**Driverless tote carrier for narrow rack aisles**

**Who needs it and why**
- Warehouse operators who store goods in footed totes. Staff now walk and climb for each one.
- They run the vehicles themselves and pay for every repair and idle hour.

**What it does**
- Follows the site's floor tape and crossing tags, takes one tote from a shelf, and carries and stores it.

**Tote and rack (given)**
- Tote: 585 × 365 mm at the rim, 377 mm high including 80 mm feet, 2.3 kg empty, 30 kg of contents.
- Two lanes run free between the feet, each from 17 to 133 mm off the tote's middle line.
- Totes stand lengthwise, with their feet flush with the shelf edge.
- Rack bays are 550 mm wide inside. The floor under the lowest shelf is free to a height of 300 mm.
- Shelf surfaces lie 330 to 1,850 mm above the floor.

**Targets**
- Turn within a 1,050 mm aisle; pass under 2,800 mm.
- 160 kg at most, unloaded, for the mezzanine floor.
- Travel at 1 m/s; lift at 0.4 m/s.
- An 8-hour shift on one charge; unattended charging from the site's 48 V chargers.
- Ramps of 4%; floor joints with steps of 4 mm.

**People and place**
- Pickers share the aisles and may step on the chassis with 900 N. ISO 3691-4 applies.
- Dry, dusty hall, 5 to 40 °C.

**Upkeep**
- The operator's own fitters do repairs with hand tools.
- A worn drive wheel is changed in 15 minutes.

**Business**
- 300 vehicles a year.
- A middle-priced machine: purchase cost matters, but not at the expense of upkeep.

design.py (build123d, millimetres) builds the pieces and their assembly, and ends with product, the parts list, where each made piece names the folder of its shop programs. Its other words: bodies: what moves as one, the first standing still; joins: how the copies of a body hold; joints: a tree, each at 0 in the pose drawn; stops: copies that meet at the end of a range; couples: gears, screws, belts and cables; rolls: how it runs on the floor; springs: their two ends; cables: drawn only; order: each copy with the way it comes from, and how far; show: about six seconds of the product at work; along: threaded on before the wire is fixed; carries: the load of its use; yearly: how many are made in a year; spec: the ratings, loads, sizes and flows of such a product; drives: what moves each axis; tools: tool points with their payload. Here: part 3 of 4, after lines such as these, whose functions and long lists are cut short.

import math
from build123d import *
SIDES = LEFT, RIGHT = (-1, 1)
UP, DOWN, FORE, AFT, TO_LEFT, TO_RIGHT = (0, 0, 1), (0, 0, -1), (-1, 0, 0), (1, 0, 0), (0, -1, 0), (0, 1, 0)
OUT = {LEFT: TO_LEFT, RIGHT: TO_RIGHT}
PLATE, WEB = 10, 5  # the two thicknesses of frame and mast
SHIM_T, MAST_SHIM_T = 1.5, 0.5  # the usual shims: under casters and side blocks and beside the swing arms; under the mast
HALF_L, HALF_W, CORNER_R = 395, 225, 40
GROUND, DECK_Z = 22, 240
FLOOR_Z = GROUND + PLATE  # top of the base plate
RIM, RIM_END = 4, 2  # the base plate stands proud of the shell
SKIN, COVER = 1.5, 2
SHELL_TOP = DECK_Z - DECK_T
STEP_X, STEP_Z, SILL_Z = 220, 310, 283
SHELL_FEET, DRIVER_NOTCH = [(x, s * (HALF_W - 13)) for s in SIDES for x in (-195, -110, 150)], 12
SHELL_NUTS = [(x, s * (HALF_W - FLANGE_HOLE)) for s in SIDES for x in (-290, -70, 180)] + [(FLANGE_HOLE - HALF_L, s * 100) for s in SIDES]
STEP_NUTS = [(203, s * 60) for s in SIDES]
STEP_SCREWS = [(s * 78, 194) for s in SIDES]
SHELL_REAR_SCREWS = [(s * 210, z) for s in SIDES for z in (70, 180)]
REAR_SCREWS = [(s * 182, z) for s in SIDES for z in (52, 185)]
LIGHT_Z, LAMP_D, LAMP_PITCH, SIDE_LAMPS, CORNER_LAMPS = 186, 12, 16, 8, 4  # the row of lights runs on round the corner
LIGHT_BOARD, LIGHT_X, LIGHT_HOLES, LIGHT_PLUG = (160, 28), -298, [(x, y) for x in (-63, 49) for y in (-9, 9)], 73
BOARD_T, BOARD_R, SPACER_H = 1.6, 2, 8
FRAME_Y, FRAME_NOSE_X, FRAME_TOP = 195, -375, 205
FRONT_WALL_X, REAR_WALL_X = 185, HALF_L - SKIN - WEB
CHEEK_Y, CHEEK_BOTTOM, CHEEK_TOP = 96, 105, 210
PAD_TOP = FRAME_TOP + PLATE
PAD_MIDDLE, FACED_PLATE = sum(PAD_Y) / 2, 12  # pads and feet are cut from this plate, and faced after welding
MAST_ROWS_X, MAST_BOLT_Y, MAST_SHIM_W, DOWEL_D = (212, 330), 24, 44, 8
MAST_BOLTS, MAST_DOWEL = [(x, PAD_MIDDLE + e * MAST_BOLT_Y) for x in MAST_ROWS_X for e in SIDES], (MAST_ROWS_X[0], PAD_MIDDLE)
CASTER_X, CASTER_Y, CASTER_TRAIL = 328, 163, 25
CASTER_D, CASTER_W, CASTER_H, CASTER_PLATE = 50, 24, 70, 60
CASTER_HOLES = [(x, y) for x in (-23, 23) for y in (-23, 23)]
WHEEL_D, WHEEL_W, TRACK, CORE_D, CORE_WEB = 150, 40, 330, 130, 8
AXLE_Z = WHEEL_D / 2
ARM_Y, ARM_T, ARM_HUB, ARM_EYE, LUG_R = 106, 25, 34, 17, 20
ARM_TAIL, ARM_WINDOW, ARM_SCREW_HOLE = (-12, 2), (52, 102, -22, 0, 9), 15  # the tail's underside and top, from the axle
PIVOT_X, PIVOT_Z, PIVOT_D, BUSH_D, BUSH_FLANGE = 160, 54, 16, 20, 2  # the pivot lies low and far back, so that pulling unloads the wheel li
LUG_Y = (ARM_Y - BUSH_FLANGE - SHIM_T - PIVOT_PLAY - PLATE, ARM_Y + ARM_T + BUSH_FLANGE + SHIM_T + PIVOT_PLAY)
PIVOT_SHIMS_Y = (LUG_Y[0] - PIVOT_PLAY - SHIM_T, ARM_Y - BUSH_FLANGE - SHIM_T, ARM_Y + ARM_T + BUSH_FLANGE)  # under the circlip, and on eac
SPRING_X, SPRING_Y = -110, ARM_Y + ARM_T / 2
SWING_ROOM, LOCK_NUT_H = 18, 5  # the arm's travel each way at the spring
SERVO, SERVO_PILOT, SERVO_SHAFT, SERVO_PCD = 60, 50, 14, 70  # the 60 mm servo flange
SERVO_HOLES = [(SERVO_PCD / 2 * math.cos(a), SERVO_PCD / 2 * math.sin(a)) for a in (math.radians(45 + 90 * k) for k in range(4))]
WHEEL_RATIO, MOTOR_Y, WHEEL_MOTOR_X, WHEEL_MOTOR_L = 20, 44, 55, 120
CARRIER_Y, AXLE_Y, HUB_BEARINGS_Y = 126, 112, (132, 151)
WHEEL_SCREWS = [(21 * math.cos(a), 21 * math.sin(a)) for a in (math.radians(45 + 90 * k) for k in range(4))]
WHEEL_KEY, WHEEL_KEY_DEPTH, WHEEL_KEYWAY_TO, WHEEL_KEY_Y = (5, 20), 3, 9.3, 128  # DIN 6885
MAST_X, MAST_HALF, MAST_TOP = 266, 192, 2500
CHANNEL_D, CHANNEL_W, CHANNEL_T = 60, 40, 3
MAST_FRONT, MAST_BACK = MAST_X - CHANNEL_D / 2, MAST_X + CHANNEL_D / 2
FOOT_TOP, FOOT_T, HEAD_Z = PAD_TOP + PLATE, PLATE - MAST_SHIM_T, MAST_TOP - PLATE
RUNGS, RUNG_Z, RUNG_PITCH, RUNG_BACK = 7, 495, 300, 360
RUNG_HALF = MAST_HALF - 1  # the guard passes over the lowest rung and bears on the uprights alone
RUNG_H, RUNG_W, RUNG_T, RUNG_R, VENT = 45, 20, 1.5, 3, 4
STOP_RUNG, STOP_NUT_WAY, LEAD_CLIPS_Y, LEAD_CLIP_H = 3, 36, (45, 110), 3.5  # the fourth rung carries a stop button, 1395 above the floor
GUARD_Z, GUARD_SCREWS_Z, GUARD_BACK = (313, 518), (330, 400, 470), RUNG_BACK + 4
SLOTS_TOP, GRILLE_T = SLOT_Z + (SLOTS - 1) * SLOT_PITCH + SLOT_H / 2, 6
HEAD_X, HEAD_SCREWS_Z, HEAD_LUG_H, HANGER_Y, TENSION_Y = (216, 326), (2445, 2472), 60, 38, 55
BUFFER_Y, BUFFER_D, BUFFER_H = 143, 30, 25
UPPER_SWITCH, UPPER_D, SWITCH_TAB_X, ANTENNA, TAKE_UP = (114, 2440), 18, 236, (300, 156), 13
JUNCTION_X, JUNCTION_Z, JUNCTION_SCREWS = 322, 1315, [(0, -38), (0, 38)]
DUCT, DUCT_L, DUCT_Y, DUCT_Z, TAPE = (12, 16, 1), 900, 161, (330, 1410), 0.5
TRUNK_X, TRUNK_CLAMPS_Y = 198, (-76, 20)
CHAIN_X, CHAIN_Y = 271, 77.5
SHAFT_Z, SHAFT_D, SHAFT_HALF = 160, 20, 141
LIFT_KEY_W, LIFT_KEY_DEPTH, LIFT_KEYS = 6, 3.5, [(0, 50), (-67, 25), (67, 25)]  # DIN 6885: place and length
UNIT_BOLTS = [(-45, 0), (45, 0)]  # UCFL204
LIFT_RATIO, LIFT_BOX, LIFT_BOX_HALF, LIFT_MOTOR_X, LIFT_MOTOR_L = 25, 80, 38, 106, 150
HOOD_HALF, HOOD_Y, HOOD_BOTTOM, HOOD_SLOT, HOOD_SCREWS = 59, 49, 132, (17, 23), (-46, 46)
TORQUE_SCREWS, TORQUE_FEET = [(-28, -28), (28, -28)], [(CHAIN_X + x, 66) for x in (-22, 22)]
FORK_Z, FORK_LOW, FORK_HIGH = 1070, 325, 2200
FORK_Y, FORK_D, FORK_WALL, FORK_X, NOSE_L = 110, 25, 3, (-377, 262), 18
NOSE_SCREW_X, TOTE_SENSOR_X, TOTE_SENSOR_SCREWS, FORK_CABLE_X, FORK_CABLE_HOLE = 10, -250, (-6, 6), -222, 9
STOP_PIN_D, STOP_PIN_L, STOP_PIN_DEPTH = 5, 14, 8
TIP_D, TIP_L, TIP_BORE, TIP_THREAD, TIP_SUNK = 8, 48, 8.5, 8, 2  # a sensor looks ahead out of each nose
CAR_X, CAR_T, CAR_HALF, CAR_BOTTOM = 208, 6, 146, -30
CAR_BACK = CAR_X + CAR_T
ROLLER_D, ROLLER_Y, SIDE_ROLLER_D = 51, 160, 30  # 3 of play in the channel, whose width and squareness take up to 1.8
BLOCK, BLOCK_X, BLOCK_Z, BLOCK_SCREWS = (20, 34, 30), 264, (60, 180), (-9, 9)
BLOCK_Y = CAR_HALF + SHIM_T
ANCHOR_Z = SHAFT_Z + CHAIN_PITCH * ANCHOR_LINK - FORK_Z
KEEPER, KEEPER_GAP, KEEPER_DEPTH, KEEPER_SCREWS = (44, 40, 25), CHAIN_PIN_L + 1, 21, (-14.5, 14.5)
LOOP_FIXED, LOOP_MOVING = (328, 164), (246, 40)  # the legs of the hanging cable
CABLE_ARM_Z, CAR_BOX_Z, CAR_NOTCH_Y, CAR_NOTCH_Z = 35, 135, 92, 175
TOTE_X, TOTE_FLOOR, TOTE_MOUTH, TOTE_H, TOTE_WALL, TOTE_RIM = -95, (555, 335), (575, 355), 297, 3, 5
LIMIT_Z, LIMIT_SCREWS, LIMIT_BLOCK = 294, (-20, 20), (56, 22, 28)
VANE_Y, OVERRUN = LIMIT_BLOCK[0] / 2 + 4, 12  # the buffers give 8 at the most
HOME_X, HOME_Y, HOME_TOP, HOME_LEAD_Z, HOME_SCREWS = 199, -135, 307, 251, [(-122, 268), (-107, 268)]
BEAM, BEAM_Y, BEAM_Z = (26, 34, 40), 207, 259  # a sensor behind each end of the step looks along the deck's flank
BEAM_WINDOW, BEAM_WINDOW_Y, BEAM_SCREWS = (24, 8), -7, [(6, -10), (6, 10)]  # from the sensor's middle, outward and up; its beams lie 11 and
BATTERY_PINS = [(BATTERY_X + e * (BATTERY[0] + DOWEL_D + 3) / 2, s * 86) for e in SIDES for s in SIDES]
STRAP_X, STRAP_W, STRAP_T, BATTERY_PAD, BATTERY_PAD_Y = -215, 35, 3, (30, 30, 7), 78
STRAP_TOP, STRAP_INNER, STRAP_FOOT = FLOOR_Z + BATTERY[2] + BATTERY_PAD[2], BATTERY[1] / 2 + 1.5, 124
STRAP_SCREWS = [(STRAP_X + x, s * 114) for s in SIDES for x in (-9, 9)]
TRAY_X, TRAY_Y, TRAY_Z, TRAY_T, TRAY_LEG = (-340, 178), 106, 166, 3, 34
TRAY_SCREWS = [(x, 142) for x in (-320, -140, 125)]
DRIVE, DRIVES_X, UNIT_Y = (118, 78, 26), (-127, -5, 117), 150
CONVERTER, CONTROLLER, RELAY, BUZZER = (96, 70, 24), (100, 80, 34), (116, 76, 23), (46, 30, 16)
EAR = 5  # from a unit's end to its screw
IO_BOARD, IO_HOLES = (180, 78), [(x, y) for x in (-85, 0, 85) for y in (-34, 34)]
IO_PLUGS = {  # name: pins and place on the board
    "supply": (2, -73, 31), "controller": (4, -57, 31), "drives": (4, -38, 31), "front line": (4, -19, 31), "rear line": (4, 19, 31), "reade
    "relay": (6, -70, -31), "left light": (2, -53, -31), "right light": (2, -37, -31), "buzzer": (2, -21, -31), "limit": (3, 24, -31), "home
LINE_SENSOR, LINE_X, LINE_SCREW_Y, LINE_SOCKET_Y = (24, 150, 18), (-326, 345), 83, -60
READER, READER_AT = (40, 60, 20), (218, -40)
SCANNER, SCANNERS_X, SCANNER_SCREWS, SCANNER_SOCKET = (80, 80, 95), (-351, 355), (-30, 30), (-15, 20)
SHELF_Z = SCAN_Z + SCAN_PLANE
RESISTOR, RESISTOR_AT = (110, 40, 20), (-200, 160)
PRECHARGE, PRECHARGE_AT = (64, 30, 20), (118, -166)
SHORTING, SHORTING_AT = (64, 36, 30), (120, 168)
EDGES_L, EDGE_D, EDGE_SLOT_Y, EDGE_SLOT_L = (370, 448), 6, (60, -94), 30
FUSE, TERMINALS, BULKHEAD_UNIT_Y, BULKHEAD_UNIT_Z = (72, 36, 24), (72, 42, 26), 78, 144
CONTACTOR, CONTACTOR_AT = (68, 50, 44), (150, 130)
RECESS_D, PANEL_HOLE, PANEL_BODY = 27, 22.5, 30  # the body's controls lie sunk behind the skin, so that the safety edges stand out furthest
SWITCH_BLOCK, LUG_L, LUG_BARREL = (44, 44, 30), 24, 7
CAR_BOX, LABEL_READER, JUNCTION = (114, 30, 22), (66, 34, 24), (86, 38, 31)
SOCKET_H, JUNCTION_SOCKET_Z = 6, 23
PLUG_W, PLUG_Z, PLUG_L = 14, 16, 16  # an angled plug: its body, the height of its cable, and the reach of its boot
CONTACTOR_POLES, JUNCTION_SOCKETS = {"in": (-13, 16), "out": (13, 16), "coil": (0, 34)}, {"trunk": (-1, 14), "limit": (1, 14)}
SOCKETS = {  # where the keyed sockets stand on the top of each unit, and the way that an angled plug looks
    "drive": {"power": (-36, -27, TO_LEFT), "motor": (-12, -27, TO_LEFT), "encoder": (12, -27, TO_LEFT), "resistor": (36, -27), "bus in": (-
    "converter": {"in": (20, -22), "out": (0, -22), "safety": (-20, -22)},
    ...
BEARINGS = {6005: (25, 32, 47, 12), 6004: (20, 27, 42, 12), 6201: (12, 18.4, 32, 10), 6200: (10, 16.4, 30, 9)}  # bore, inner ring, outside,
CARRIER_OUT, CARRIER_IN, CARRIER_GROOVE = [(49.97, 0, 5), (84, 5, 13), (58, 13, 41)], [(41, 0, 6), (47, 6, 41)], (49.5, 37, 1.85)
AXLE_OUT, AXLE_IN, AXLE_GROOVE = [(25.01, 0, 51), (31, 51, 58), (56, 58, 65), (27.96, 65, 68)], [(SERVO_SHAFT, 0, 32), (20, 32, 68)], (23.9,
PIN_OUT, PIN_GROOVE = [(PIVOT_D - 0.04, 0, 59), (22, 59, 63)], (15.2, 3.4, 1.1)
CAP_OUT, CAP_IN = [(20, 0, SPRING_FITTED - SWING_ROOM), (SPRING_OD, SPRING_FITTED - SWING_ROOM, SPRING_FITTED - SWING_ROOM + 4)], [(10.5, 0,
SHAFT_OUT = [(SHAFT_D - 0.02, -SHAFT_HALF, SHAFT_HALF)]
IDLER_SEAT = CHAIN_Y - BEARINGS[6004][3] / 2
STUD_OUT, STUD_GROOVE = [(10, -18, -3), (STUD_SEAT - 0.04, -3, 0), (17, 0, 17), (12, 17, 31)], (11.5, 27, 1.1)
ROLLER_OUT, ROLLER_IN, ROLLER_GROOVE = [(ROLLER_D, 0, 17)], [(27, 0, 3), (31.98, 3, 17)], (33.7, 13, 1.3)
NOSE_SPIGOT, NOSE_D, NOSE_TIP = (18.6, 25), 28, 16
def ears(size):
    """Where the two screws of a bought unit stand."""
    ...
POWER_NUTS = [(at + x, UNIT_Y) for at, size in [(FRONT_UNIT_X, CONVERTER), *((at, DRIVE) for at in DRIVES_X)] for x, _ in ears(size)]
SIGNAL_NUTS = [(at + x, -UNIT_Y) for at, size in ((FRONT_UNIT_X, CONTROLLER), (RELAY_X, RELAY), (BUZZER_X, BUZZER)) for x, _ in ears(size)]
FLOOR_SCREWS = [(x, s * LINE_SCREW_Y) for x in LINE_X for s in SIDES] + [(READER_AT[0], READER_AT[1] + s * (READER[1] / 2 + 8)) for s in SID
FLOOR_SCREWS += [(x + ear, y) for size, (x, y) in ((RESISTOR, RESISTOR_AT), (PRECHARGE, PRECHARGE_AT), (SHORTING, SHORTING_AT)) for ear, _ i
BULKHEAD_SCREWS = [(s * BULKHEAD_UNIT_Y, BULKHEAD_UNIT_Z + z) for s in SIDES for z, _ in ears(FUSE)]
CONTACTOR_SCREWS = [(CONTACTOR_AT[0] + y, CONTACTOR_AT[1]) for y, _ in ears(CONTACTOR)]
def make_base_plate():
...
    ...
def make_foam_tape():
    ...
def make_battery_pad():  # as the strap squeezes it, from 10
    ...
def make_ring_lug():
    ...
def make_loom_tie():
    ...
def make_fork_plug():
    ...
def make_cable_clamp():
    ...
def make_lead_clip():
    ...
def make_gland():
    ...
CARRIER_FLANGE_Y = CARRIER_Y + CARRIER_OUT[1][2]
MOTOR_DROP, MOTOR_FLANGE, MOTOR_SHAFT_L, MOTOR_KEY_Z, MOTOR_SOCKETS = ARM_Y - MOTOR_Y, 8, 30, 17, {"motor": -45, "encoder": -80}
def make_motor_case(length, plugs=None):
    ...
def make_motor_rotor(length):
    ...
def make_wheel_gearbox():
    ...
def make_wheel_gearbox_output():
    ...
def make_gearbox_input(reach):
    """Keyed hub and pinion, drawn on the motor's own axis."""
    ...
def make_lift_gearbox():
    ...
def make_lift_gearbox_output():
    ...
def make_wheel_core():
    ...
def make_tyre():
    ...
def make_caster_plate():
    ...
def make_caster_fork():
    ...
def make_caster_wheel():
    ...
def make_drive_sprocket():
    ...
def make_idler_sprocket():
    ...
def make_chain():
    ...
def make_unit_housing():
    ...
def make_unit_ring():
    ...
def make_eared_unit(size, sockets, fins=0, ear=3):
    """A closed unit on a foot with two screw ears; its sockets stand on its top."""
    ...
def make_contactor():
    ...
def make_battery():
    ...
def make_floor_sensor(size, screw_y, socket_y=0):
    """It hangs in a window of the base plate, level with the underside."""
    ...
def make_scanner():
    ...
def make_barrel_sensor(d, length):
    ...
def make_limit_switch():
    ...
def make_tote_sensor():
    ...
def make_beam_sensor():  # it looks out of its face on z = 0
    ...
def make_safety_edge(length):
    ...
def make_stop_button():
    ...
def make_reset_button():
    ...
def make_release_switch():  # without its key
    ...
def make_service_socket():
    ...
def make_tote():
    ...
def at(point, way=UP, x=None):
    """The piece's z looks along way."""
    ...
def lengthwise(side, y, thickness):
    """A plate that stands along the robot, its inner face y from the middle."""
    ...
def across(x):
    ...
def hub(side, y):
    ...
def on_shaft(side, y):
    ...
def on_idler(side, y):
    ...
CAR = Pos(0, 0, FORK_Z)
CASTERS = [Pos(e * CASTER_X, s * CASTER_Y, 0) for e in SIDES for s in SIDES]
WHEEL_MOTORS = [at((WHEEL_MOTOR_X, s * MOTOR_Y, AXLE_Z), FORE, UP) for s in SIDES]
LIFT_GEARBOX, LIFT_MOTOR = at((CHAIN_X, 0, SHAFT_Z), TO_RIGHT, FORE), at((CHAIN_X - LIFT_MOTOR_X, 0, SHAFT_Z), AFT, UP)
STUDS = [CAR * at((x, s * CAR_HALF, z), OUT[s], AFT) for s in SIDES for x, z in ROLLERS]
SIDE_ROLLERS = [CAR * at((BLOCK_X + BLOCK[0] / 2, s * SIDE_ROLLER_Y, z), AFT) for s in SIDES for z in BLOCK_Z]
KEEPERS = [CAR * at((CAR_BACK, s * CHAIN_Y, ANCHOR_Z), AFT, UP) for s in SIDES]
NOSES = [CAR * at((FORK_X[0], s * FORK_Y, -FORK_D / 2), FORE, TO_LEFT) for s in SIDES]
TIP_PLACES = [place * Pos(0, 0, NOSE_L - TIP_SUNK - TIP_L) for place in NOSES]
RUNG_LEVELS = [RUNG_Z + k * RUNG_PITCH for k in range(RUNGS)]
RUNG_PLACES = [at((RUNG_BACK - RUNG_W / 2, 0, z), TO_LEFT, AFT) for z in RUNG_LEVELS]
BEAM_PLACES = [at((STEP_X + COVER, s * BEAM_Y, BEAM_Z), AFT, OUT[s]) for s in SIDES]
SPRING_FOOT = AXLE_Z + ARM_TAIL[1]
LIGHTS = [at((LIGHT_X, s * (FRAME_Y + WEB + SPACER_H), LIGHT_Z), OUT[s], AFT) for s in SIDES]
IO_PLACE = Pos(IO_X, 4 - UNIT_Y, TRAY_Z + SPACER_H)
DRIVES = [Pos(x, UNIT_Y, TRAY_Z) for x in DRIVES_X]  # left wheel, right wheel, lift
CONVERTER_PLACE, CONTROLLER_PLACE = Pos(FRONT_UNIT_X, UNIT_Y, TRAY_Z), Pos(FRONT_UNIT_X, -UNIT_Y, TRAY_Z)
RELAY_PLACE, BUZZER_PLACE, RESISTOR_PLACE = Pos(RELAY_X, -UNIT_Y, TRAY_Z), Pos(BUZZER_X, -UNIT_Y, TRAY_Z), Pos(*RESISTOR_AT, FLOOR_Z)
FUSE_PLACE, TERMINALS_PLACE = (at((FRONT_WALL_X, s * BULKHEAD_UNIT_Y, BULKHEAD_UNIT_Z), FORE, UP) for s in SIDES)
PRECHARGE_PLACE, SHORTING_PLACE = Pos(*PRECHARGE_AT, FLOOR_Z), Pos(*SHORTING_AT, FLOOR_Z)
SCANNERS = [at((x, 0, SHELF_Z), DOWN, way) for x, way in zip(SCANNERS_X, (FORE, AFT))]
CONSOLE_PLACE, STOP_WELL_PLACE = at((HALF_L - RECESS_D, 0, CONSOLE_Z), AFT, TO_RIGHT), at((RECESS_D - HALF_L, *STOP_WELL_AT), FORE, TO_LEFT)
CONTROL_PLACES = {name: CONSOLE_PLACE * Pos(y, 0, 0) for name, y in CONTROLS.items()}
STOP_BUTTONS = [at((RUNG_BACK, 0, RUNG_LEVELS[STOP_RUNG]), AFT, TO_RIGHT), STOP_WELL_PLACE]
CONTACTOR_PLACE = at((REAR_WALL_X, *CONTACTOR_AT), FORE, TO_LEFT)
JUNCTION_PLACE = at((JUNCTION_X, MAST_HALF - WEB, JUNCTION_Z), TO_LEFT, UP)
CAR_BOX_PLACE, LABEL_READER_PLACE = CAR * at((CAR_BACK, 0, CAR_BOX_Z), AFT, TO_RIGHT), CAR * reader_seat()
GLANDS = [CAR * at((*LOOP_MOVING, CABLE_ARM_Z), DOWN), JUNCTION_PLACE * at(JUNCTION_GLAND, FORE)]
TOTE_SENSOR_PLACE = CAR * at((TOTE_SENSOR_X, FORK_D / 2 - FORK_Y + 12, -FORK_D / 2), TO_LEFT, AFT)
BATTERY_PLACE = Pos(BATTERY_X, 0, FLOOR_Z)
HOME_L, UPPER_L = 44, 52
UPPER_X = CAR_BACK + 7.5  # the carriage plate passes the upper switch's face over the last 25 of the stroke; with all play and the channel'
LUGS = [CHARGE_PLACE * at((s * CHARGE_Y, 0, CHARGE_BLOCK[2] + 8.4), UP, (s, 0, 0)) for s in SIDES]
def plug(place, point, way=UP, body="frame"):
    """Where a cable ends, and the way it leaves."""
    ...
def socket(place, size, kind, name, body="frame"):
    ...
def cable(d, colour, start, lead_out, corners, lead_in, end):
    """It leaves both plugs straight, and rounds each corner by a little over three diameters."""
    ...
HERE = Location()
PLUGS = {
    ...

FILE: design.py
    **{f"{kind} {name}": socket(place, size, kind, name) for kind, place, size in (
        ("converter", CONVERTER_PLACE, CONVERTER), ("controller", CONTROLLER_PLACE, CONTROLLER), ("relay", RELAY_PLACE, RELAY), ("buzzer", BUZZER_PLACE, BUZZER),
        ("resistor", RESISTOR_PLACE, RESISTOR), ("precharge", PRECHARGE_PLACE, PRECHARGE), ("shorting", SHORTING_PLACE, SHORTING), ("fuse", FUSE_PLACE, FUSE), ("terminals", TERMINALS_PLACE, TERMINALS)) for name in SOCKETS[kind]},
    **{f"{kind} {name}": socket(place, size, kind, name, "carriage") for kind, place, size in (("carriage box", CAR_BOX_PLACE, CAR_BOX), ("label reader", LABEL_READER_PLACE, LABEL_READER)) for name in SOCKETS[kind]},
    **{f"{axis} drive {name}": socket(place, DRIVE, "drive", name) for axis, place in zip(("left", "right", "lift"), DRIVES) for name in SOCKETS["drive"]},
    **{f"{hand} {name}": plug(place, (SERVO / 2 + SOCKET_H, 0, z), AFT, f"{hand} arm") for hand, place in zip(("left", "right"), WHEEL_MOTORS) for name, z in MOTOR_SOCKETS.items()},
    **{f"lift {name}": plug(LIFT_MOTOR, (SERVO / 2 + PLUG_Z, -PLUG_L, z), TO_LEFT) for name, z in MOTOR_SOCKETS.items()},
    **{f"io {name}": plug(IO_PLACE, (x, y, BOARD_T + 2)) for name, (_, x, y) in IO_PLUGS.items()},
    **{f"{hand} light": plug(place, (LIGHT_PLUG, 0, -2), DOWN) for hand, place in zip(("left", "right"), LIGHTS)},
    **{f"contactor {name}": plug(CONTACTOR_PLACE, (x, CONTACTOR[1] / 2 + SOCKET_H, z), TO_RIGHT) for name, (x, z) in CONTACTOR_POLES.items()},
    **{f"switch {name}": plug(CONTROL_PLACES["main"], (y, -SWITCH_BLOCK[1] / 2, -20), TO_LEFT) for name, y in (("in", -4), ("out", 14))},
    **{f"{name} control": plug(CONTROL_PLACES[name], (0, -11, -22), TO_LEFT) for name in ("release", "reset")},
    **{f"{name} supply": plug(CONTROL_PLACES[name], (0, 11, -22), TO_RIGHT) for name in ("socket", "release")},
    **{f"{name} scanner": plug(place, (SCANNER_SOCKET[0], -SCANNER[1] / 2 - SOCKET_H, SCANNER_SOCKET[1]), TO_LEFT) for name, place in zip(("front", "rear"), SCANNERS)},
    **{f"contact {name}": plug(place, (LUG_L, 0, LUG_BARREL / 2 + 0.2), (1, 0, 0)) for name, place in zip(("plus", "minus"), LUGS)},
    **{f"{name} line": plug(HERE, (x, LINE_SOCKET_Y, GROUND + LINE_SENSOR[2] + SOCKET_H)) for name, x in zip(("front", "rear"), LINE_X)},
    **{f"{name} edge": plug(HERE, (e * (HALF_L + RIM_END), y, GROUND + PLATE / 2), (-e, 0, 0)) for name, e, y in zip(("front", "rear"), SIDES, EDGE_SLOT_Y)},
    **{f"junction {name}": plug(JUNCTION_PLACE, (e * (JUNCTION[0] / 2 - 2 * EAR + SOCKET_H), y, JUNCTION_SOCKET_Z), (e, 0, 0)) for name, (e, y) in JUNCTION_SOCKETS.items()},
    **{f"{hand} beam": plug(place, (-BEAM[0] / 2, 0, 7), FORE) for hand, place in zip(("left", "right"), BEAM_PLACES)},
    **{f"{hand} tip": plug(place, (0, 0, 0), DOWN, "carriage") for hand, place in zip(("left", "right"), TIP_PLACES)},
    "mast stop": plug(STOP_BUTTONS[0], (11, 0, -RUNG_W - LEAD_CLIP_H), AFT),
    "front stop": plug(STOP_WELL_PLACE, (0, 0, -PANEL_BODY), DOWN),
    "crossing reader": plug(HERE, (*READER_AT, GROUND + READER[2] + SOCKET_H)),
    "lower limit": plug(HERE, (STEP_X, 0, LIMIT_Z), AFT),
    "home sensor": plug(HERE, (HOME_X, HOME_Y, HOME_TOP - HOME_L), DOWN),
    "upper limit": plug(HERE, (UPPER_X + UPPER_L, *UPPER_SWITCH), AFT),
    "antenna": plug(HERE, (*ANTENNA, HEAD_Z), DOWN),
    "tote sensor": plug(TOTE_SENSOR_PLACE, (11, 0, 6), AFT, "carriage"),
    "gland outside": plug(GLANDS[0], (0, 0, 22), DOWN, "carriage"),
    "gland inside": plug(GLANDS[0], (0, 0, -8), DOWN, "carriage"),
    "junction gland": plug(GLANDS[1], (0, 0, 22)),
}

# The flexing cable, eight cores in a polyurethane sheath, hangs free from a gland at the middle of the mast to one on the carriage; the ends of the stroke ask 1156 and 1187 of its 1200.
# The bight rolls slantwise between the two runs of the right chain, and may swing 28 each way; the moving leg hangs 90 ahead of the rungs.
# Ordinary starts and stops are S-ramps of 0.4 m/s2, which swing it 22, and the chains run only while the robot stands or creeps.
LOOP_Z, LOOP_SPAN = 688, Vector(*LOOP_MOVING) - Vector(*LOOP_FIXED)
LOOP_BEND = [["frame", (*LOOP_FIXED, LOOP_Z), DOWN], ["frame", Vector(*LOOP_FIXED, LOOP_Z - LOOP_SPAN.length / 2) + LOOP_SPAN / 2, LOOP_SPAN.normalized()]]
HANGING_LOOP = {"d": 7, "finish": "black rubber", "through": [PLUGS["junction gland"], *LOOP_BEND, PLUGS["gland outside"]]}
CABLES = [
    # 48 V
    cable(5, "red", "battery plus", 39, [(7, -72, 158), (141, -72, 158)], 5, "fuse in"),
    cable(5, "red", "fuse out", 16, [(139, -78, 180), (139, -44, 180), (348, -44, 180)], 62, "switch in"),
    cable(5, "red", "switch out", 30, [(180, 132, 212), (180, 92, 212), (132, 92, 212)], 21, "terminals switched"),
    cable(5, "black", "battery minus", 18, [(-20, 72, 144), (134, 72, 144)], 9, "terminals minus"),
    cable(5, "red", "terminals contactor out", 16, [(137, 163, 126), (196, 163, 126), (196, 163, 200)], 39, "contactor in"),
    cable(5, "red", "contactor out", 47, [(176, 137, 208), (176, 100, 208), (136, 100, 208), (136, 100, 126)], 17, "terminals contactor in"),
    cable(4, "black", "terminals precharge", 9, [(136, 78, 116), (117, 78, 116)], 58, "precharge in"),
    cable(7, "black", "terminals left", 181, [(-28, 64, 208)], 43, "left drive power"),
    cable(7, "black", "terminals right", 11, [(131, 78, 168), (88, 78, 168), (84, 78, 208)], 29, "right drive power"),
    cable(7, "black", "terminals lift", 7, [(134, 84, 162), (81, 84, 162)], 23, "lift drive power"),
    cable(5, "black", "terminals converter", 105, [(48, 78, 176), (48, 128, 176), (48, 128, 224)], 28, "converter in"),
    cable(5, "red", "contact plus", 16, [(368, -68, 222), (368, -36, 222), (228, -36, 222), (228, -36, 152), (-20, -36, 152)], 8, "battery charge plus"),
    cable(5, "black", "contact minus", 16, [(368, 68, 222), (368, 36, 222), (228, 36, 222), (228, 36, 152), (-20, 36, 152)], 8, "battery charge minus"),
    # Motors with their brakes, encoders and the braking resistor
    cable(7, "orange", "left drive motor", 27, [(-28, 80, 208), (-28, -44, 208)], 97, "left motor"),
    cable(7, "orange", "right drive motor", 15, [(-17, 81, 180), (-17, 44, 180)], 69, "right motor"),
    cable(7, "orange", "lift drive motor", 37, [(105, 70, 151)], 83, "shorting drive"),
    cable(7, "orange", "shorting motor", 83, [(120, 52, 151)], 36, "lift motor"),
    cable(5, "green", "left drive encoder", 16, [(-47, 91, 208), (-37, 91, 224), (135, 91, 224)], 113, "left encoder"),
    cable(5, "green", "right drive encoder", 22, [(7, 77, 188), (7, 44, 188)], 77, "right encoder"),
    cable(5, "green", "lift drive encoder", 71, [(129, 36, 172), (85, 36, 172)], 20, "lift encoder"),
    cable(5, "black", "lift drive resistor", 20, [(153, 88, 218), (-24, 88, 218), (-24, 88, 160), (-24, 120, 160), (-188, 120, 160), (-188, 152, 160)], 102, "resistor in"),
    # 24 V and CAN
    cable(5, "black", "converter out", 22, [(-289, 100, 218), (-312, 93, 218), (-312, -115, 218)], 40.4, "io supply"),
    cable(4, "black", "converter safety", 28, [(-309, -124, 224)], 29, "relay supply"),
    cable(4, "purple", "io controller", 36.4, [(-35, -144, 214), (-136, -144, 214), (-143, -144, 219), (-266, -144, 219), (-271, -124, 219)], 13, "controller bus"),
    cable(4, "purple", "io drives", 20.4, [(-16, -90, 198), (-40, -88, 198), (-40, 112, 198), (-176, 112, 198), (-176, 142, 198), (-176, 150, 208)], 13, "left drive bus in"),
    cable(4, "purple", "left drive bus out", 15, [], 15, "right drive bus in"),
    cable(4, "purple", "right drive bus out", 15, [], 15, "lift drive bus in"),
    cable(4, "purple", "lift drive bus out", 27, [(180, 142, 208), (180, 134, 218), (180, 8, 218), (12, 8, 218), (12, 8, 182)], 50, "battery data"),
    cable(4, "purple", "io front line", 24.4, [(-15, -115, 202), (-23, -108, 202), (-326, -108, 202)], 156, "front line"),
    cable(4, "purple", "io rear line", 20.4, [(41, -24, 198), (208, -24, 198), (208, -60, 198), (208, -60, 76)], 30, "rear line"),
    cable(4, "purple", "io reader", 13.4, [(60, -84, 191), (140, -84, 191), (140, -84, 72), (218, -84, 72)], 24, "crossing reader"),
    # Safety circuit
    cable(4, "yellow", "relay front scanner", 13, [(-168, -152, 208), (-336, -152, 208), (-336, -100, 208)], 54, "front scanner"),
    cable(4, "yellow", "relay rear scanner", 32, [(-151, -148, 227), (204, -148, 227), (204, -96, 227), (340, -96, 227), (340, 59, 227)], 13, "rear scanner"),
    cable(3, "yellow", "relay front edge", 17, [(-168, -172, 212), (-320, -172, 212), (-320, 60, 212), (-320, 60, 48), (-375, 60, 48)], 22, "front edge"),
    cable(3, "yellow", "relay rear edge", 31, [(192, -176, 226), (192, -156, 226), (192, -150, 232), (192, -94, 232), (192, -94, 37), (370, -94, 37)], 21, "rear edge"),
    cable(4, "yellow", "relay front stop", 19, [(-151, -152, 214), (-316, -152, 214), (-316, 94, 214)], 22, "front stop"),
    cable(4, "black", "relay mast stop", 21, [(4, -176, 216), (4, 0, 216), (331, 0, 216), (331, 0, 241), (331, 157, 241), (304.5, 157, 241), (304.5, 157, 1240), (304.5, 146, 1265), (304.5, 146, 1395)], 135, "mast stop"),
    cable(3, "black", "relay left beam", 10, [(-62, -187, 205), (150, -187, 205), (180, -183, 230), (229, -183, 230)], 11, "left beam"),
    cable(3, "black", "relay right beam", 14, [(-12, -124, 209), (-12, -60, 213.5), (-12, 62, 213.5), (56, 62, 213.5), (56, 186, 213.5), (150, 186, 213.5), (180, 183, 230), (229, 183, 230)], 11, "right beam"),
    cable(3, "yellow", "relay reset", 17, [(-36, -176, 212), (-36, -136, 212), (346, -136, 212)], 41, "reset control"),
    cable(4, "yellow", "relay release", 13, [(-100, -140, 208), (346, -140, 208), (346, -140, 236)], 17, "release control"),
    cable(4, "black", "socket supply", 13, [], 13, "release supply"),
    cable(3, "yellow", "relay coil", 21, [(0, -150, 216), (0, 4, 216), (354.5, 4, 216), (354.5, 4, 180)], 19, "contactor coil"),
    cable(3, "yellow", "relay precharge", 10, [(-100, -130, 205), (108, -130, 205), (108, -102, 205), (108, -102, 104)], 46, "precharge coil"),
    cable(3, "yellow", "relay shorting", 25, [(-134, -120, 220), (-4, -120, 220), (-4, 56, 220), (108, 56, 220), (108, 56, 136)], 68, "shorting coil"),
    cable(4, "yellow", "relay left drive", 31, [(-100, -124, 226), (-93, -120, 226), (-28, -120, 226), (-28, 85, 226), (-28, 91, 208), (-28, 136, 208)], 20, "left drive safe"),
    cable(4, "yellow", "relay right drive", 29, [(-5, -124, 224), (-5, 77, 224)], 72, "right drive safe"),
    cable(4, "yellow", "relay lift drive", 25, [(0, -150, 220), (0, 52, 220), (117, 52, 220), (117, 79, 220)], 69, "lift drive safe"),
    cable(4, "yellow", "relay status", 13, [(-48, -150, 208)], 30.4, "io relay"),
    # Sensors, lights and radio
    cable(3, "grey", "io limit", 16.4, [(46, -20, 194), (230, -20, 194), (230, -20, 294)], 10, "lower limit"),
    cable(3, "grey", "io home", 44.4, [(192, -177, 222), (192, -135, 222), (236, -135, 222), (236, -135, 251)], 12, "home sensor"),
    cable(3, "grey", "io left light", 30.4, [(-64, -177, 208), (-68, -192, 208), (-225, -192, 208)], 14, "left light"),
    cable(3, "grey", "io right light", 16.4, [(-15, -124, 194), (-40, -124, 194), (-40, 116, 194), (-225, 116, 194), (-225, 193, 194)], 7, "right light"),
    cable(3, "grey", "io buzzer", 26.4, [(1, -142, 204)], 16, "buzzer in"),
    cable(3, "black", "controller radio", 18, [(-265, -144, 224), (172, -144, 224), (178, -144, 218), (198, -144, 218), (198, -100, 218), (198, -94, 223), (198, 100, 223), (296, 100, 223), (296, 126, 223)], HEAD_Z - 270, "antenna"),
    # Mast and carriage
    cable(7, "black", "io mast", 46.4, [(118, -115, 224), (131, -136, 224), (198, -136, 224), (198, -106, 224), (198, -96, 229), (198, 94, 229), (303.5, 94, 229), (303.5, 164, 229), (303.5, 164, 1238)], 10, "junction trunk"),
    cable(4, "grey", "upper limit", 30, [(303.5, 164, UPPER_SWITCH[1]), (303.5, 164, 1395)], 14, "junction limit"),
    HANGING_LOOP,
    cable(7, "black", "gland inside", 15, [(264, 18, FORK_Z + CAR_BOX_Z - 30)], 22, "carriage box loop"),
    cable(4, "purple", "label reader in", 7, [], 65, "carriage box reader"),
    cable(3, "grey", "tote sensor", 13, [(x, y, FORK_Z - FORK_D / 2) for x, y in ((FORK_CABLE_X + 4, 3.3 - FORK_Y), (275, 3.3 - FORK_Y), (275, -18))], 33, "carriage box tote"),
    *(cable(3, "grey", f"{hand} tip", 626, [(281, s * 36, FORK_Z - FORK_D / 2)], 39, f"carriage box {hand} tip") for s, hand in zip(SIDES, ("left", "right"))),
]


if __name__ == "__main__":
    side_frame, cheek, pad, lug, seat = make_side_frame(), make_bearing_cheek(), make_mast_pad(), make_pivot_lug(), make_caster_seat()
    arm, carrier, axle, spacer, pivot_pin = make_swing_arm(), make_hub_carrier(), make_wheel_axle(), make_bearing_spacer(), make_pivot_pin()
    spring, spring_cap, bush, core, tyre = make_spring(), make_spring_cap(), make_pivot_bush(), make_wheel_core(), make_tyre()
    gearbox, gearbox_out, gearbox_in = make_wheel_gearbox(), make_wheel_gearbox_output(), make_gearbox_input(WHEEL_MOTOR_X - 12)
    motor, rotor = make_motor_case(WHEEL_MOTOR_L), make_motor_rotor(WHEEL_MOTOR_L)
    caster_plate, caster_fork, caster_wheel = make_caster_plate(), make_caster_fork(), make_caster_wheel()
    sprocket, idler, chain, unit_housing, unit_ring = make_drive_sprocket(), make_idler_sprocket(), make_chain(), make_unit_housing(), make_unit_ring()
    upright, rung, stub, mast_shim, foot_gusset = make_upright(), make_rung(), make_rung_stub(), make_mast_shim(), make_foot_gusset()
    head_lug, hanger, duct, tape, buffer = make_head_lug(), make_idler_hanger(), make_cable_duct(), make_foam_tape(), make_buffer()
    car_cheek, fork, fork_gusset, nose, anchor = make_carriage_cheek(), make_fork(), make_fork_gusset(), make_fork_nose(), make_chain_anchor()
    stud, roller, side_block, keeper = make_roller_stud(), make_guide_roller(), make_side_block(), make_chain_keeper()
    hood, guard_strip, block_shim, battery_pad, ring_lug = make_sprocket_hood(), make_guard_strip(), make_block_shim(), make_battery_pad(), make_ring_lug()
    lens, light_board, contact, back_stop = make_lens(), make_light_board(), make_charge_contact(), make_back_stop()
    scanner, stop_button, panel_nut, gland = make_scanner(), make_stop_button(), make_nut(22, 5), make_gland()
    drive, line_sensor, board_spacer = make_eared_unit(DRIVE, SOCKETS["drive"], 5), make_floor_sensor(LINE_SENSOR, LINE_SCREW_Y, LINE_SOCKET_Y), make_board_spacer()
    caster_shim, pivot_shim, lead_clip = make_caster_shim(), make_ring(PIVOT_D, 22, SHIM_T), make_lead_clip()
    beam_sensor, tip_sensor = make_beam_sensor(), make_barrel_sensor(TIP_D, TIP_L)
    inner, outer = ({n: make(n) for n in BEARINGS} for make in (make_inner_ring, make_outer_ring))
    cap = {size: make_screw("ISO4762", *size) for size in ((3, 16), (5, 16), (5, 40), (6, 12), (6, 16), (10, 25), (10, 120))}
    button = {size: make_screw("ISO7380", *size) for size in ((3, 6), (4, 8), (5, 10), (6, 12), (6, 16), (8, 12), (10, 25))}
    flat_head, set_screw = {length: make_screw("ISO10642", 5, length) for length in (12, 16)}, {length: make_screw("ISO4026", 6, length) for length in (5, 12)}
    nut_8, nut_10, thin_nut_8, thin_nut_10 = make_nut(8, 6.8), make_nut(10, 8.4), make_nut(8, 4), make_nut(10, LOCK_NUT_H)
    nut_6, tension_bolt, mast_bolt, fork_plug, cable_clamp = make_nut(6, 5.2), make_bolt(8, 80), make_bolt(10, 20), make_fork_plug(), make_cable_clamp()
    clinch_4, clinch_5, washer_8, washer_10, shim = make_clinch_nut(4), make_clinch_nut(5), make_ring(8.4, 16, 1.6), make_ring(10.5, 20, 2), make_ring(10, 16, 1)
    dowel, stop_pin, arm_stop = make_dowel(DOWEL_D, 20), make_dowel(STOP_PIN_D, STOP_PIN_L), make_ring(9.5, 22, AXLE_Z + ARM_TAIL[0] - SWING_ROOM - FLOOR_Z - LOCK_NUT_H)
    wheel_key, sprocket_key = make_key(*WHEEL_KEY), make_key(LIFT_KEY_W, LIFT_KEYS[1][1])
    hub_clip, axle_clip, pin_clip = make_circlip(42, CARRIER_GROOVE[0], 1.75), make_circlip(AXLE_GROOVE[0], 31, 1.2), make_circlip(PIN_GROOVE[0], 22, 1)
    large_washer, stud_clip, roller_clip = make_ring(8.4, 24, 2), make_circlip(STUD_GROOVE[0], 17, 1), make_circlip(28, ROLLER_GROOVE[0], 1.2)
    key_floor, pin_y = SHAFT_D / 2 - LIFT_KEY_DEPTH, LUG_Y[1] + PLATE - PIN_OUT[0][2]

    assembly = Compound(children=[
        Pos(0, 0, GROUND) * make_base_plate(),  # Base plate-1
        *[lengthwise(s, FRAME_Y, WEB) * side_frame for s in SIDES],  # Side frame
        across(FRONT_WALL_X) * make_front_bulkhead(),  # Front bulkhead-1
        across(REAR_WALL_X) * make_rear_bulkhead(),  # Rear bulkhead-1
        Pos(SCANNERS_X[0], 0, SHELF_Z) * make_nose_bar(),  # Nose bar-1
        Pos(SCANNERS_X[1], 0, SHELF_Z) * make_scanner_shelf(),  # Scanner shelf-1
        *[lengthwise(s, CHEEK_Y, PLATE) * cheek for s in SIDES],  # Bearing cheek
        *[Pos(0, (s - 1) * PAD_MIDDLE, FRAME_TOP) * pad for s in SIDES],  # Mast pad
        *[lengthwise(s, y, PLATE) * Pos(PIVOT_X, PIVOT_Z) * lug for s in SIDES for y in LUG_Y],  # Pivot lug
        *[place * Rot(0, 0, 180 * (place.position.Y < 0)) * seat for place in CASTERS],  # Caster seat

        *[place * Pos(0, 0, CASTER_H) * caster_shim for place in CASTERS],  # Caster shim
        *[place * caster_plate for place in CASTERS],  # Caster plate
        *[place * caster_fork for place in CASTERS],  # Caster fork
        *[place * at((CASTER_TRAIL, 0, CASTER_D / 2), TO_RIGHT) * caster_wheel for place in CASTERS],  # Caster wheel
        *[place * at((x, y, CASTER_H - 3), DOWN) * button[6, 12] for place in CASTERS for x, y in CASTER_HOLES],  # Caster screw

        *[lengthwise(s, ARM_Y, ARM_T) * Pos(0, AXLE_Z) * arm for s in SIDES],  # Swing arm
        *[at((PIVOT_X, s * y, PIVOT_Z), OUT[s * e]) * bush for s in SIDES for e, y in zip(SIDES, (ARM_Y, ARM_Y + ARM_T))],  # Pivot bush
        *[at((PIVOT_X, s * pin_y, PIVOT_Z), OUT[s], AFT) * pivot_pin for s in SIDES],  # Pivot pin
        *[at((PIVOT_X, s * (pin_y + PIN_GROOVE[1]), PIVOT_Z), OUT[s], AFT) * pin_clip for s in SIDES],  # Pivot circlip
        *[at((PIVOT_X, s * y, PIVOT_Z), OUT[s]) * pivot_shim for s in SIDES for y in PIVOT_SHIMS_Y],  # Pivot shim
        *[hub(s, ARM_Y) * gearbox for s in SIDES],  # Wheel gearbox
        *[hub(s, ARM_Y) * gearbox_out for s in SIDES],  # Wheel gearbox output
        *[place * gearbox_in for place in WHEEL_MOTORS],  # Wheel gearbox input
        *[place * motor for place in WHEEL_MOTORS],  # Wheel motor
        *[place * rotor for place in WHEEL_MOTORS],  # Wheel motor rotor
        *[place * at((x, y, -MOTOR_FLANGE), DOWN) * cap[5, 16] for place in (*WHEEL_MOTORS, LIFT_MOTOR) for x, y in SERVO_HOLES],  # Motor screw
        *[hub(s, WHEEL_KEY_Y) * Pos(SERVO_SHAFT / 2 - WHEEL_KEY_DEPTH, 0) * wheel_key for s in SIDES],  # Wheel key
        *[place * Pos(SERVO_SHAFT / 2 - WHEEL_KEY_DEPTH, 0, MOTOR_KEY_Z) * wheel_key for place in (*WHEEL_MOTORS, LIFT_MOTOR)],  # Motor key
        *[hub(s, CARRIER_Y) * carrier for s in SIDES],  # Hub carrier
        *[hub(s, CARRIER_FLANGE_Y) * Pos(x, y) * cap[5, 40] for s in SIDES for x, y in SERVO_HOLES],  # Carrier screw
        *[hub(s, y) * outer[6005] for s in SIDES for y in HUB_BEARINGS_Y],  # Hub bearing outer ring
        *[hub(s, y) * inner[6005] for s in SIDES for y in HUB_BEARINGS_Y],  # Hub bearing inner ring
        *[hub(s, HUB_BEARINGS_Y[0] + BEARINGS[6005][3]) * spacer for s in SIDES],  # Bearing spacer
        *[hub(s, CARRIER_Y + CARRIER_GROOVE[1]) * hub_clip for s in SIDES],  # Hub circlip
        *[hub(s, AXLE_Y) * axle for s in SIDES],  # Wheel axle
        *[hub(s, HUB_BEARINGS_Y[0] - 1.2) * axle_clip for s in SIDES],  # Axle circlip
        *[hub(s, (TRACK - WHEEL_W) / 2) * core for s in SIDES],  # Wheel core
        *[hub(s, (TRACK - WHEEL_W) / 2) * tyre for s in SIDES],  # Tyre
        *[hub(s, (TRACK + WHEEL_W) / 2) * Pos(x, y) * button[6, 16] for s in SIDES for x, y in WHEEL_SCREWS],  # Wheel screw
        *[Pos(SPRING_X, s * SPRING_Y, SPRING_FOOT) * spring for s in SIDES],  # Suspension spring
        *[Pos(SPRING_X, s * SPRING_Y, SPRING_FOOT + SWING_ROOM) * spring_cap for s in SIDES],  # Spring cap
        *[Pos(SPRING_X, s * SPRING_Y, SPRING_FOOT + SWING_ROOM + CAP_IN[0][2]) * cap[10, 120] for s in SIDES],  # Spring screw

        *[Pos(SPRING_X, s * SPRING_Y, FLOOR_Z) * thin_nut_10 for s in SIDES],  # Spring lock nut
        *[Pos(SPRING_X, s * SPRING_Y, FLOOR_Z + LOCK_NUT_H) * arm_stop for s in SIDES],  # Arm stop

        on_shaft(RIGHT, 0) * make_lift_shaft(),  # Lift shaft-1
        on_shaft(RIGHT, 0) * Pos(key_floor, 0) * make_key(LIFT_KEY_W, LIFT_KEYS[0][1]),  # Gearbox key-1
        *[on_shaft(s, LIFT_KEYS[2][0]) * Pos(key_floor, 0) * sprocket_key for s in SIDES],  # Sprocket key
        *[on_shaft(s, CHAIN_Y) * sprocket for s in SIDES],  # Drive sprocket
        *[on_shaft(s, CHAIN_Y) * at((key_floor + LIFT_KEY_W + 12, 0, -14), AFT) * set_screw[12] for s in SIDES],  # Sprocket set screw
        *[on_shaft(s, CHEEK_Y + PLATE) * unit_housing for s in SIDES],  # Flange bearing housing
        *[on_shaft(s, CHEEK_Y + PLATE) * unit_ring for s in SIDES],  # Flange bearing ring
        *[on_shaft(s, CHEEK_Y + PLATE) * at((0, SHAFT_OUT[0][0] / 2 + 5, 29.5), TO_RIGHT) * set_screw[5] for s in SIDES],  # Bearing set screw
        *[on_shaft(s, CHEEK_Y + PLATE + 11) * Pos(x, y) * washer_10 for s in SIDES for x, y in UNIT_BOLTS],  # Bearing washer
        *[on_shaft(s, CHEEK_Y + PLATE + 13) * Pos(x, y) * cap[10, 25] for s in SIDES for x, y in UNIT_BOLTS],  # Bearing screw
        LIFT_GEARBOX * make_lift_gearbox(),  # Lift gearbox-1
        LIFT_GEARBOX * make_lift_gearbox_output(),  # Lift gearbox output-1
        LIFT_MOTOR * make_gearbox_input(LIFT_MOTOR_X - 18.5),  # Lift gearbox input-1
        LIFT_MOTOR * make_motor_case(LIFT_MOTOR_L, TO_LEFT),  # Lift motor-1
        LIFT_MOTOR * make_motor_rotor(LIFT_MOTOR_L),  # Lift motor rotor-1
        Pos(CHAIN_X, 0, 0) * make_torque_arm(),  # Torque arm-1
        *[LIFT_GEARBOX * Pos(x, y, LIFT_BOX_HALF + WEB) * cap[6, 12] for x, y in TORQUE_SCREWS],  # Torque arm screw
        *[at((x, y, GROUND), DOWN) * flat_head[16] for x, y in TORQUE_FEET],  # Floor screw
        *[Pos(CHAIN_X, 0, 0) * Rot(0, 0, 180 * (s == LEFT)) * hood for s in SIDES],  # Sprocket hood
        *[Pos(CHAIN_X + x, s * (CHEEK_Y + PLATE / 2), CHEEK_TOP + SKIN) * button[4, 8] for s in SIDES for x in HOOD_SCREWS],  # Hood screw
        Pos(CHAIN_X - 22, CHEEK_Y + 2, CHEEK_TOP + SKIN) * make_loom_tie(),  # Loom tie-1
        *[at((CHAIN_X, s * CHAIN_Y, SHAFT_Z), TO_LEFT, AFT) * chain for s in SIDES],  # Chain

        *[Pos(MAST_X, s * MAST_HALF, FOOT_TOP) * Rot(0, 0, 180 * (s == RIGHT)) * upright for s in SIDES],  # Upright
        *[lengthwise(s, MAST_HALF - CHANNEL_T - WEB, WEB) * Pos(MAST_X, 0) * guard_strip for s in SIDES],  # Guard strip
        *[place * rung for k, place in enumerate(RUNG_PLACES) if k != STOP_RUNG],  # Rung
        RUNG_PLACES[STOP_RUNG] * make_stop_rung(),  # Stop rung-1
        *[at((MAST_BACK, s * (RUNG_HALF - RUNG_W / 2), z), AFT, OUT[s]) * stub for s in SIDES for z in RUNG_LEVELS],  # Rung stub
        Pos(0, 0, FOOT_TOP) * make_left_mast_foot(),  # Left mast foot-1
        Pos(0, 0, FOOT_TOP) * make_mast_foot(),  # Mast foot-1
        *[Pos(x, s * PAD_MIDDLE, PAD_TOP) * Rot(0, 0, 180 * (s == LEFT)) * mast_shim for s in SIDES for x in MAST_ROWS_X],  # Mast shim
        *[lengthwise(s, 181, WEB) * Pos(MAST_BACK, FOOT_TOP) * foot_gusset for s in SIDES],  # Foot gusset
        lengthwise(RIGHT, MAST_HALF - WEB, WEB) * Pos(JUNCTION_X, JUNCTION_Z) * make_junction_tab(),  # Junction tab-1
        *[Pos(x, s * y, FOOT_TOP) * mast_bolt for s in SIDES for x, y in MAST_BOLTS],  # Mast screw
        *[Pos(MAST_DOWEL[0], s * MAST_DOWEL[1], FRAME_TOP) * dowel for s in SIDES],  # Mast dowel
        *[at((MAST_X, s * BUFFER_Y, z), way) * buffer for z, way in ((FOOT_TOP, UP), (HEAD_Z, DOWN)) for s in SIDES],  # Buffer
        *[Pos(MAST_BACK, DUCT_Y, z) * tape for z in DUCT_Z],  # Foam tape
        *[Pos(MAST_BACK + TAPE + DUCT[0] / 2, DUCT_Y, z) * duct for z in DUCT_Z],  # Cable duct
        *[at((RUNG_BACK - RUNG_W, y, RUNG_LEVELS[STOP_RUNG]), FORE, UP) * lead_clip for y in LEAD_CLIPS_Y],  # Lead clip
        Pos(0, 0, HEAD_Z) * make_head_plate(),  # Head plate-1
        *[lengthwise(s, MAST_HALF, WEB) * Pos(MAST_X, HEAD_Z) * head_lug for s in SIDES],  # Head lug
        *[lengthwise(s, HANGER_Y, WEB) * Pos(CHAIN_X, HEAD_Z) * hanger for s in SIDES],  # Idler hanger
        across(SWITCH_TAB_X) * make_switch_tab(),  # Switch tab-1
        *[at((MAST_X, s * (MAST_HALF + WEB), z), OUT[s]) * button[6, 16] for s in SIDES for z in HEAD_SCREWS_Z],  # Head screw
        *[at((MAST_X, s * (MAST_HALF - CHANNEL_T), z), OUT[-s]) * nut_6 for s in SIDES for z in HEAD_SCREWS_Z],  # Head nut
        on_idler(RIGHT, 0) * make_idler_axle(),  # Idler axle-1
        *[on_idler(s, IDLER_SEAT) * inner[6004] for s in SIDES],  # Idler bearing inner ring
        *[on_idler(s, IDLER_SEAT) * outer[6004] for s in SIDES],  # Idler bearing outer ring
        *[on_idler(s, CHAIN_Y) * idler for s in SIDES],  # Idler sprocket
        *[on_idler(s, IDLER_SEAT + BEARINGS[6004][3]) * large_washer for s in SIDES],  # Idler washer
        *[on_idler(s, IDLER_SEAT + BEARINGS[6004][3] + 2) * button[8, 12] for s in SIDES],  # Idler screw
        *[Pos(CHAIN_X, s * TENSION_Y, MAST_TOP) * washer_8 for s in SIDES],  # Tension washer
        *[Pos(CHAIN_X, s * TENSION_Y, MAST_TOP + 1.6) * tension_bolt for s in SIDES],  # Tension screw
        *[at((CHAIN_X, s * TENSION_Y, HEAD_Z), DOWN) * nut_8 for s in SIDES],  # Tension lock nut

        CAR * across(CAR_X) * make_carriage_plate(),  # Carriage plate-1
        *[CAR * lengthwise(s, CAR_HALF - CAR_T, CAR_T) * car_cheek for s in SIDES],  # Carriage cheek
        *[CAR * at((FORK_X[0], s * FORK_Y, -FORK_D / 2), AFT, TO_RIGHT) * fork for s in SIDES],  # Fork
        *[CAR * lengthwise(s, FORK_Y - CAR_T / 2, CAR_T) * Pos(CAR_BACK, 0) * fork_gusset for s in SIDES],  # Fork gusset
        *[CAR * lengthwise(s, FORK_Y - CAR_T / 2, CAR_T) * back_stop for s in SIDES],  # Tote back stop
        CAR * make_reader_bracket(),  # Reader bracket-1
        CAR * Pos(*LOOP_MOVING, CABLE_ARM_Z) * make_cable_arm(),  # Cable arm-1
        CAR * Pos(CAR_X, HOME_Y, HOME_TOP + OVERRUN - FORK_LOW) * make_home_flag(),  # Home flag-1
        CAR * lengthwise(RIGHT, VANE_Y, CAR_T) * make_limit_vane(),  # Limit vane-1
        *[place * nose for place in NOSES],  # Fork nose
        *[place * tip_sensor for place in TIP_PLACES],  # Tip sensor
        *[place * at((0, 0, -NOSE_SPIGOT[1]), DOWN) * thin_nut_8 for place in NOSES],  # Tip sensor nut
        *[CAR * at((FORK_X[0] + NOSE_SCREW_X, s * FORK_Y, -FORK_D), DOWN) * button[4, 8] for s in SIDES],  # Nose screw
        *[CAR * Pos(FORK_X[0] - NOSE_L / 4, s * FORK_Y, (NOSE_D - FORK_D) / 2 - STOP_PIN_DEPTH) * stop_pin for s in SIDES],  # Tote stop pin
        *[CAR * at((FORK_X[1], s * FORK_Y, -FORK_D / 2), AFT) * fork_plug for s in SIDES],  # Fork end plug
        *[place * stud for place in STUDS],  # Roller stud
        *[place * at((0, 0, -CAR_T), DOWN) * nut_10 for place in STUDS],  # Stud nut
        *[place * Pos(0, 0, STUD_OUT[3][1]) * inner[6201] for place in STUDS],  # Roller bearing inner ring
        *[place * Pos(0, 0, STUD_OUT[3][1]) * outer[6201] for place in STUDS],  # Roller bearing outer ring
        *[place * Pos(0, 0, ROLLER_Y - CAR_HALF) * roller for place in STUDS],  # Guide roller
        *[place * Pos(0, 0, STUD_GROOVE[1]) * stud_clip for place in STUDS],  # Stud circlip
        *[place * Pos(0, 0, STUD_GROOVE[1]) * roller_clip for place in STUDS],  # Roller circlip
        *[CAR * lengthwise(s, CAR_HALF, SHIM_T) * Pos(BLOCK_X, z) * block_shim for s in SIDES for z in BLOCK_Z],  # Block shim
        *[CAR * Pos(BLOCK_X, s * BLOCK_Y, z) * Rot(180 * (s == LEFT), 0, 0) * side_block for s in SIDES for z in BLOCK_Z],  # Side block
        *[CAR * at((BLOCK_X, s * (CAR_HALF - CAR_T), z + k), OUT[-s]) * cap[6, 16] for s in SIDES for z in BLOCK_Z for k in BLOCK_SCREWS],  # Block screw
        *[place * Pos(0, 0, z) * shim for z in (0, 1 + BEARINGS[6200][3]) for place in SIDE_ROLLERS],  # Roller shim
        *[place * Pos(0, 0, 1) * inner[6200] for place in SIDE_ROLLERS],  # Side roller inner ring
        *[place * Pos(0, 0, 1) * outer[6200] for place in SIDE_ROLLERS],  # Side roller
        *[place * Pos(0, 0, 2 + BEARINGS[6200][3]) * button[10, 25] for place in SIDE_ROLLERS],  # Side roller screw
        *[CAR * lengthwise(s, CHAIN_Y - CAR_T / 2, CAR_T) * Pos(CAR_BACK, ANCHOR_Z) * anchor for s in SIDES],  # Chain anchor
        *[place * keeper for place in KEEPERS],  # Chain keeper
        *[place * at((0, y, -CAR_T), DOWN) * cap[5, 16] for place in KEEPERS for y in KEEPER_SCREWS],  # Keeper screw
        *[place * gland for place in GLANDS],  # Loop gland
        CAR_BOX_PLACE * make_eared_unit(CAR_BOX, SOCKETS["carriage box"]),  # Carriage box-1
        LABEL_READER_PLACE * make_eared_unit(LABEL_READER, SOCKETS["label reader"]),  # Label reader-1
        *[place * Pos(x, 0, 3) * button[4, 8] for place, size in ((CAR_BOX_PLACE, CAR_BOX), (LABEL_READER_PLACE, LABEL_READER)) for x, _ in ears(size)],  # Carriage unit screw
        TOTE_SENSOR_PLACE * make_tote_sensor(),  # Tote sensor-1
        *[TOTE_SENSOR_PLACE * at((x, 0, 0), DOWN) * cap[3, 16] for x in TOTE_SENSOR_SCREWS],  # Tote sensor screw
        CAR * Pos(TOTE_X, 0, 0) * make_tote(),  # Tote-1

        make_body_shell(),  # Body shell-1
        Pos(0, 0, SHELL_TOP) * make_deck(),  # Deck-1
        make_step_front(),  # Step front-1
        make_rear_cover(),  # Rear cover-1
        CONSOLE_PLACE * make_console(),  # Console-1
        STOP_WELL_PLACE * make_stop_well(),  # Stop well-1
        make_mast_guard(),  # Mast guard-1
        across(GUARD_BACK - COVER - GRILLE_T) * make_grille(),  # Grille-1
        *[Pos(0, 0, LIGHT_Z) * Rot(180 * (s == RIGHT), 0, 0) * lens for s in SIDES],  # Light lens
        *[Pos(x, y, FLOOR_Z + SKIN) * button[5, 10] for x, y in SHELL_FEET],  # Shell screw
        *[at((x, y, SHELL_TOP - SKIN), DOWN) * clinch_4 for x, y in SHELL_NUTS],  # Shell top nut
        *[at((x, y, SHELL_TOP - COVER), DOWN) * clinch_4 for x, y in STEP_NUTS],  # Step nut
        *[at((STEP_X + COVER, y, z), AFT) * clinch_4 for y, z in HOME_SCREWS],  # Step nut
        *[Pos(x, y, DECK_Z) * button[4, 8] for x, y in SHELL_NUTS + STEP_NUTS],  # Deck screw
        *[at((HALF_L, y, z), AFT) * button[5, 10] for y, z in SHELL_REAR_SCREWS + REAR_SCREWS],  # Rear screw
        *[at((FRONT_WALL_X - COVER, y, z), FORE) * button[5, 10] for y, z in STEP_SCREWS],  # Step screw
        *[at((MAST_X, s * (MAST_HALF + COVER), z), OUT[s]) * button[5, 10] for s in SIDES for z in GUARD_SCREWS_Z],  # Guard screw
        at((STEP_X, 0, LIMIT_Z), FORE, TO_RIGHT) * make_limit_switch(),  # Lower limit switch-1
        *[at((STEP_X + COVER, y, LIMIT_Z), AFT) * button[4, 8] for y in LIMIT_SCREWS],  # Fitting screw
        at((STEP_X, HOME_Y, HOME_LEAD_Z), AFT) * make_grommet(),  # Lead grommet-1
        *[Pos(TRUNK_X, y, SHELL_TOP - COVER) * cable_clamp for y in TRUNK_CLAMPS_Y],  # Cable clamp
        make_home_bracket(),  # Home bracket-1
        *[at((STEP_X - COVER, y, z), FORE) * button[4, 8] for y, z in HOME_SCREWS],  # Fitting screw
        Pos(HOME_X, HOME_Y, HOME_TOP - HOME_L) * make_barrel_sensor(8, HOME_L),  # Home sensor-1
        *[Pos(HOME_X, HOME_Y, z) * thin_nut_8 for z in (SILL_Z - 4, SILL_Z + COVER)],  # Home sensor nut
        *[place * beam_sensor for place in BEAM_PLACES],  # Deck beam sensor
        *[place * at((x, y, -COVER), DOWN) * button[4, 8] for place in BEAM_PLACES for x, y in BEAM_SCREWS],  # Beam sensor screw

        BATTERY_PLACE * make_battery(),  # Battery-1
        *[Pos(x, y, GROUND) * dowel for x, y in BATTERY_PINS],  # Battery pin
        *[Pos(STRAP_X, s * BATTERY_PAD_Y, STRAP_TOP - BATTERY_PAD[2]) * battery_pad for s in SIDES],  # Battery pad
        Pos(STRAP_X, 0, 0) * make_battery_strap(),  # Battery strap-1
        *[Pos(x, y, FLOOR_Z + STRAP_T) * button[5, 10] for x, y in STRAP_SCREWS],  # Strap screw
        make_power_tray(),  # Power tray-1
        make_signal_tray(),  # Signal tray-1
        *[at((x, s * (FRAME_Y - TRAY_T), z), OUT[-s]) * clinch_5 for s in SIDES for x, z in TRAY_SCREWS],  # Tray side nut
        *[at((x, s * (FRAME_Y + WEB), z), OUT[s]) * button[5, 10] for s in SIDES for x, z in TRAY_SCREWS],  # Tray screw
        *[at((x, y, TRAY_Z - TRAY_T), DOWN) * clinch_4 for x, y in SIGNAL_NUTS + POWER_NUTS],  # Tray nut
        *[Pos(x, y, TRAY_Z + 3) * button[4, 8] for x, y in SIGNAL_NUTS + POWER_NUTS],  # Tray unit screw
        *[place * drive for place in DRIVES],  # Servo drive
        CONVERTER_PLACE * make_eared_unit(CONVERTER, SOCKETS["converter"], 5),  # Converter-1
        CONTROLLER_PLACE * make_eared_unit(CONTROLLER, SOCKETS["controller"], 7),  # Vehicle controller-1
        RELAY_PLACE * make_eared_unit(RELAY, SOCKETS["relay"]),  # Safety relay-1
        BUZZER_PLACE * make_eared_unit(BUZZER, SOCKETS["buzzer"]),  # Buzzer-1
        IO_PLACE * make_io_board(),  # IO board-1
        *[place * light_board for place in LIGHTS],  # Light board
        *[place * Pos(x, y, -SPACER_H) * board_spacer for place, screws in ((IO_PLACE, IO_HOLES), *((p, LIGHT_HOLES) for p in LIGHTS)) for x, y in screws],  # Board spacer
        *[place * Pos(x, y, BOARD_T) * button[3, 6] for place, screws in ((IO_PLACE, IO_HOLES), *((p, LIGHT_HOLES) for p in LIGHTS)) for x, y in screws],  # Board screw
        FUSE_PLACE * make_eared_unit(FUSE, SOCKETS["fuse"]),  # Fuse holder-1
        TERMINALS_PLACE * make_eared_unit(TERMINALS, SOCKETS["terminals"]),  # Terminal block-1
        *[at((FRONT_WALL_X - 3, y, z), FORE) * button[4, 8] for y, z in BULKHEAD_SCREWS],  # Bulkhead unit screw
        CONTACTOR_PLACE * make_contactor(),  # Contactor-1
        *[at((REAR_WALL_X - 4, y, z), FORE) * button[4, 8] for y, z in CONTACTOR_SCREWS],  # Contactor screw
        *[Pos(x, 0, GROUND) * line_sensor for x in LINE_X],  # Line sensor
        Pos(*READER_AT, GROUND) * make_floor_sensor(READER, READER[1] / 2 + 8),  # Crossing reader-1
        RESISTOR_PLACE * make_eared_unit(RESISTOR, SOCKETS["resistor"]),  # Braking resistor-1
        PRECHARGE_PLACE * make_eared_unit(PRECHARGE, SOCKETS["precharge"]),  # Precharge unit-1
        SHORTING_PLACE * make_eared_unit(SHORTING, SOCKETS["shorting"]),  # Shorting relay-1
        *[Pos(x, y, FLOOR_Z + 3) * button[4, 8] for x, y in FLOOR_SCREWS],  # Floor unit screw
        *[place * scanner for place in SCANNERS],  # Obstacle scanner
        *[Pos(x, y, SHELF_Z + WEB) * cap[5, 16] for x in SCANNERS_X for y in SCANNER_SCREWS],  # Scanner screw
        Pos(-HALF_L - RIM_END, 0, GROUND) * Rot(0, 0, 180) * make_safety_edge(EDGES_L[0]),  # Safety edge-1
        Pos(HALF_L + RIM_END, 0, GROUND) * make_safety_edge(EDGES_L[1]),  # Rear safety edge-1
        *[place * stop_button for place in STOP_BUTTONS],  # Emergency stop button
        CONTROL_PLACES["reset"] * make_reset_button(),  # Reset button-1
        CONTROL_PLACES["release"] * make_release_switch(),  # Brake release switch-1
        CONTROL_PLACES["socket"] * make_service_socket(),  # Service socket-1
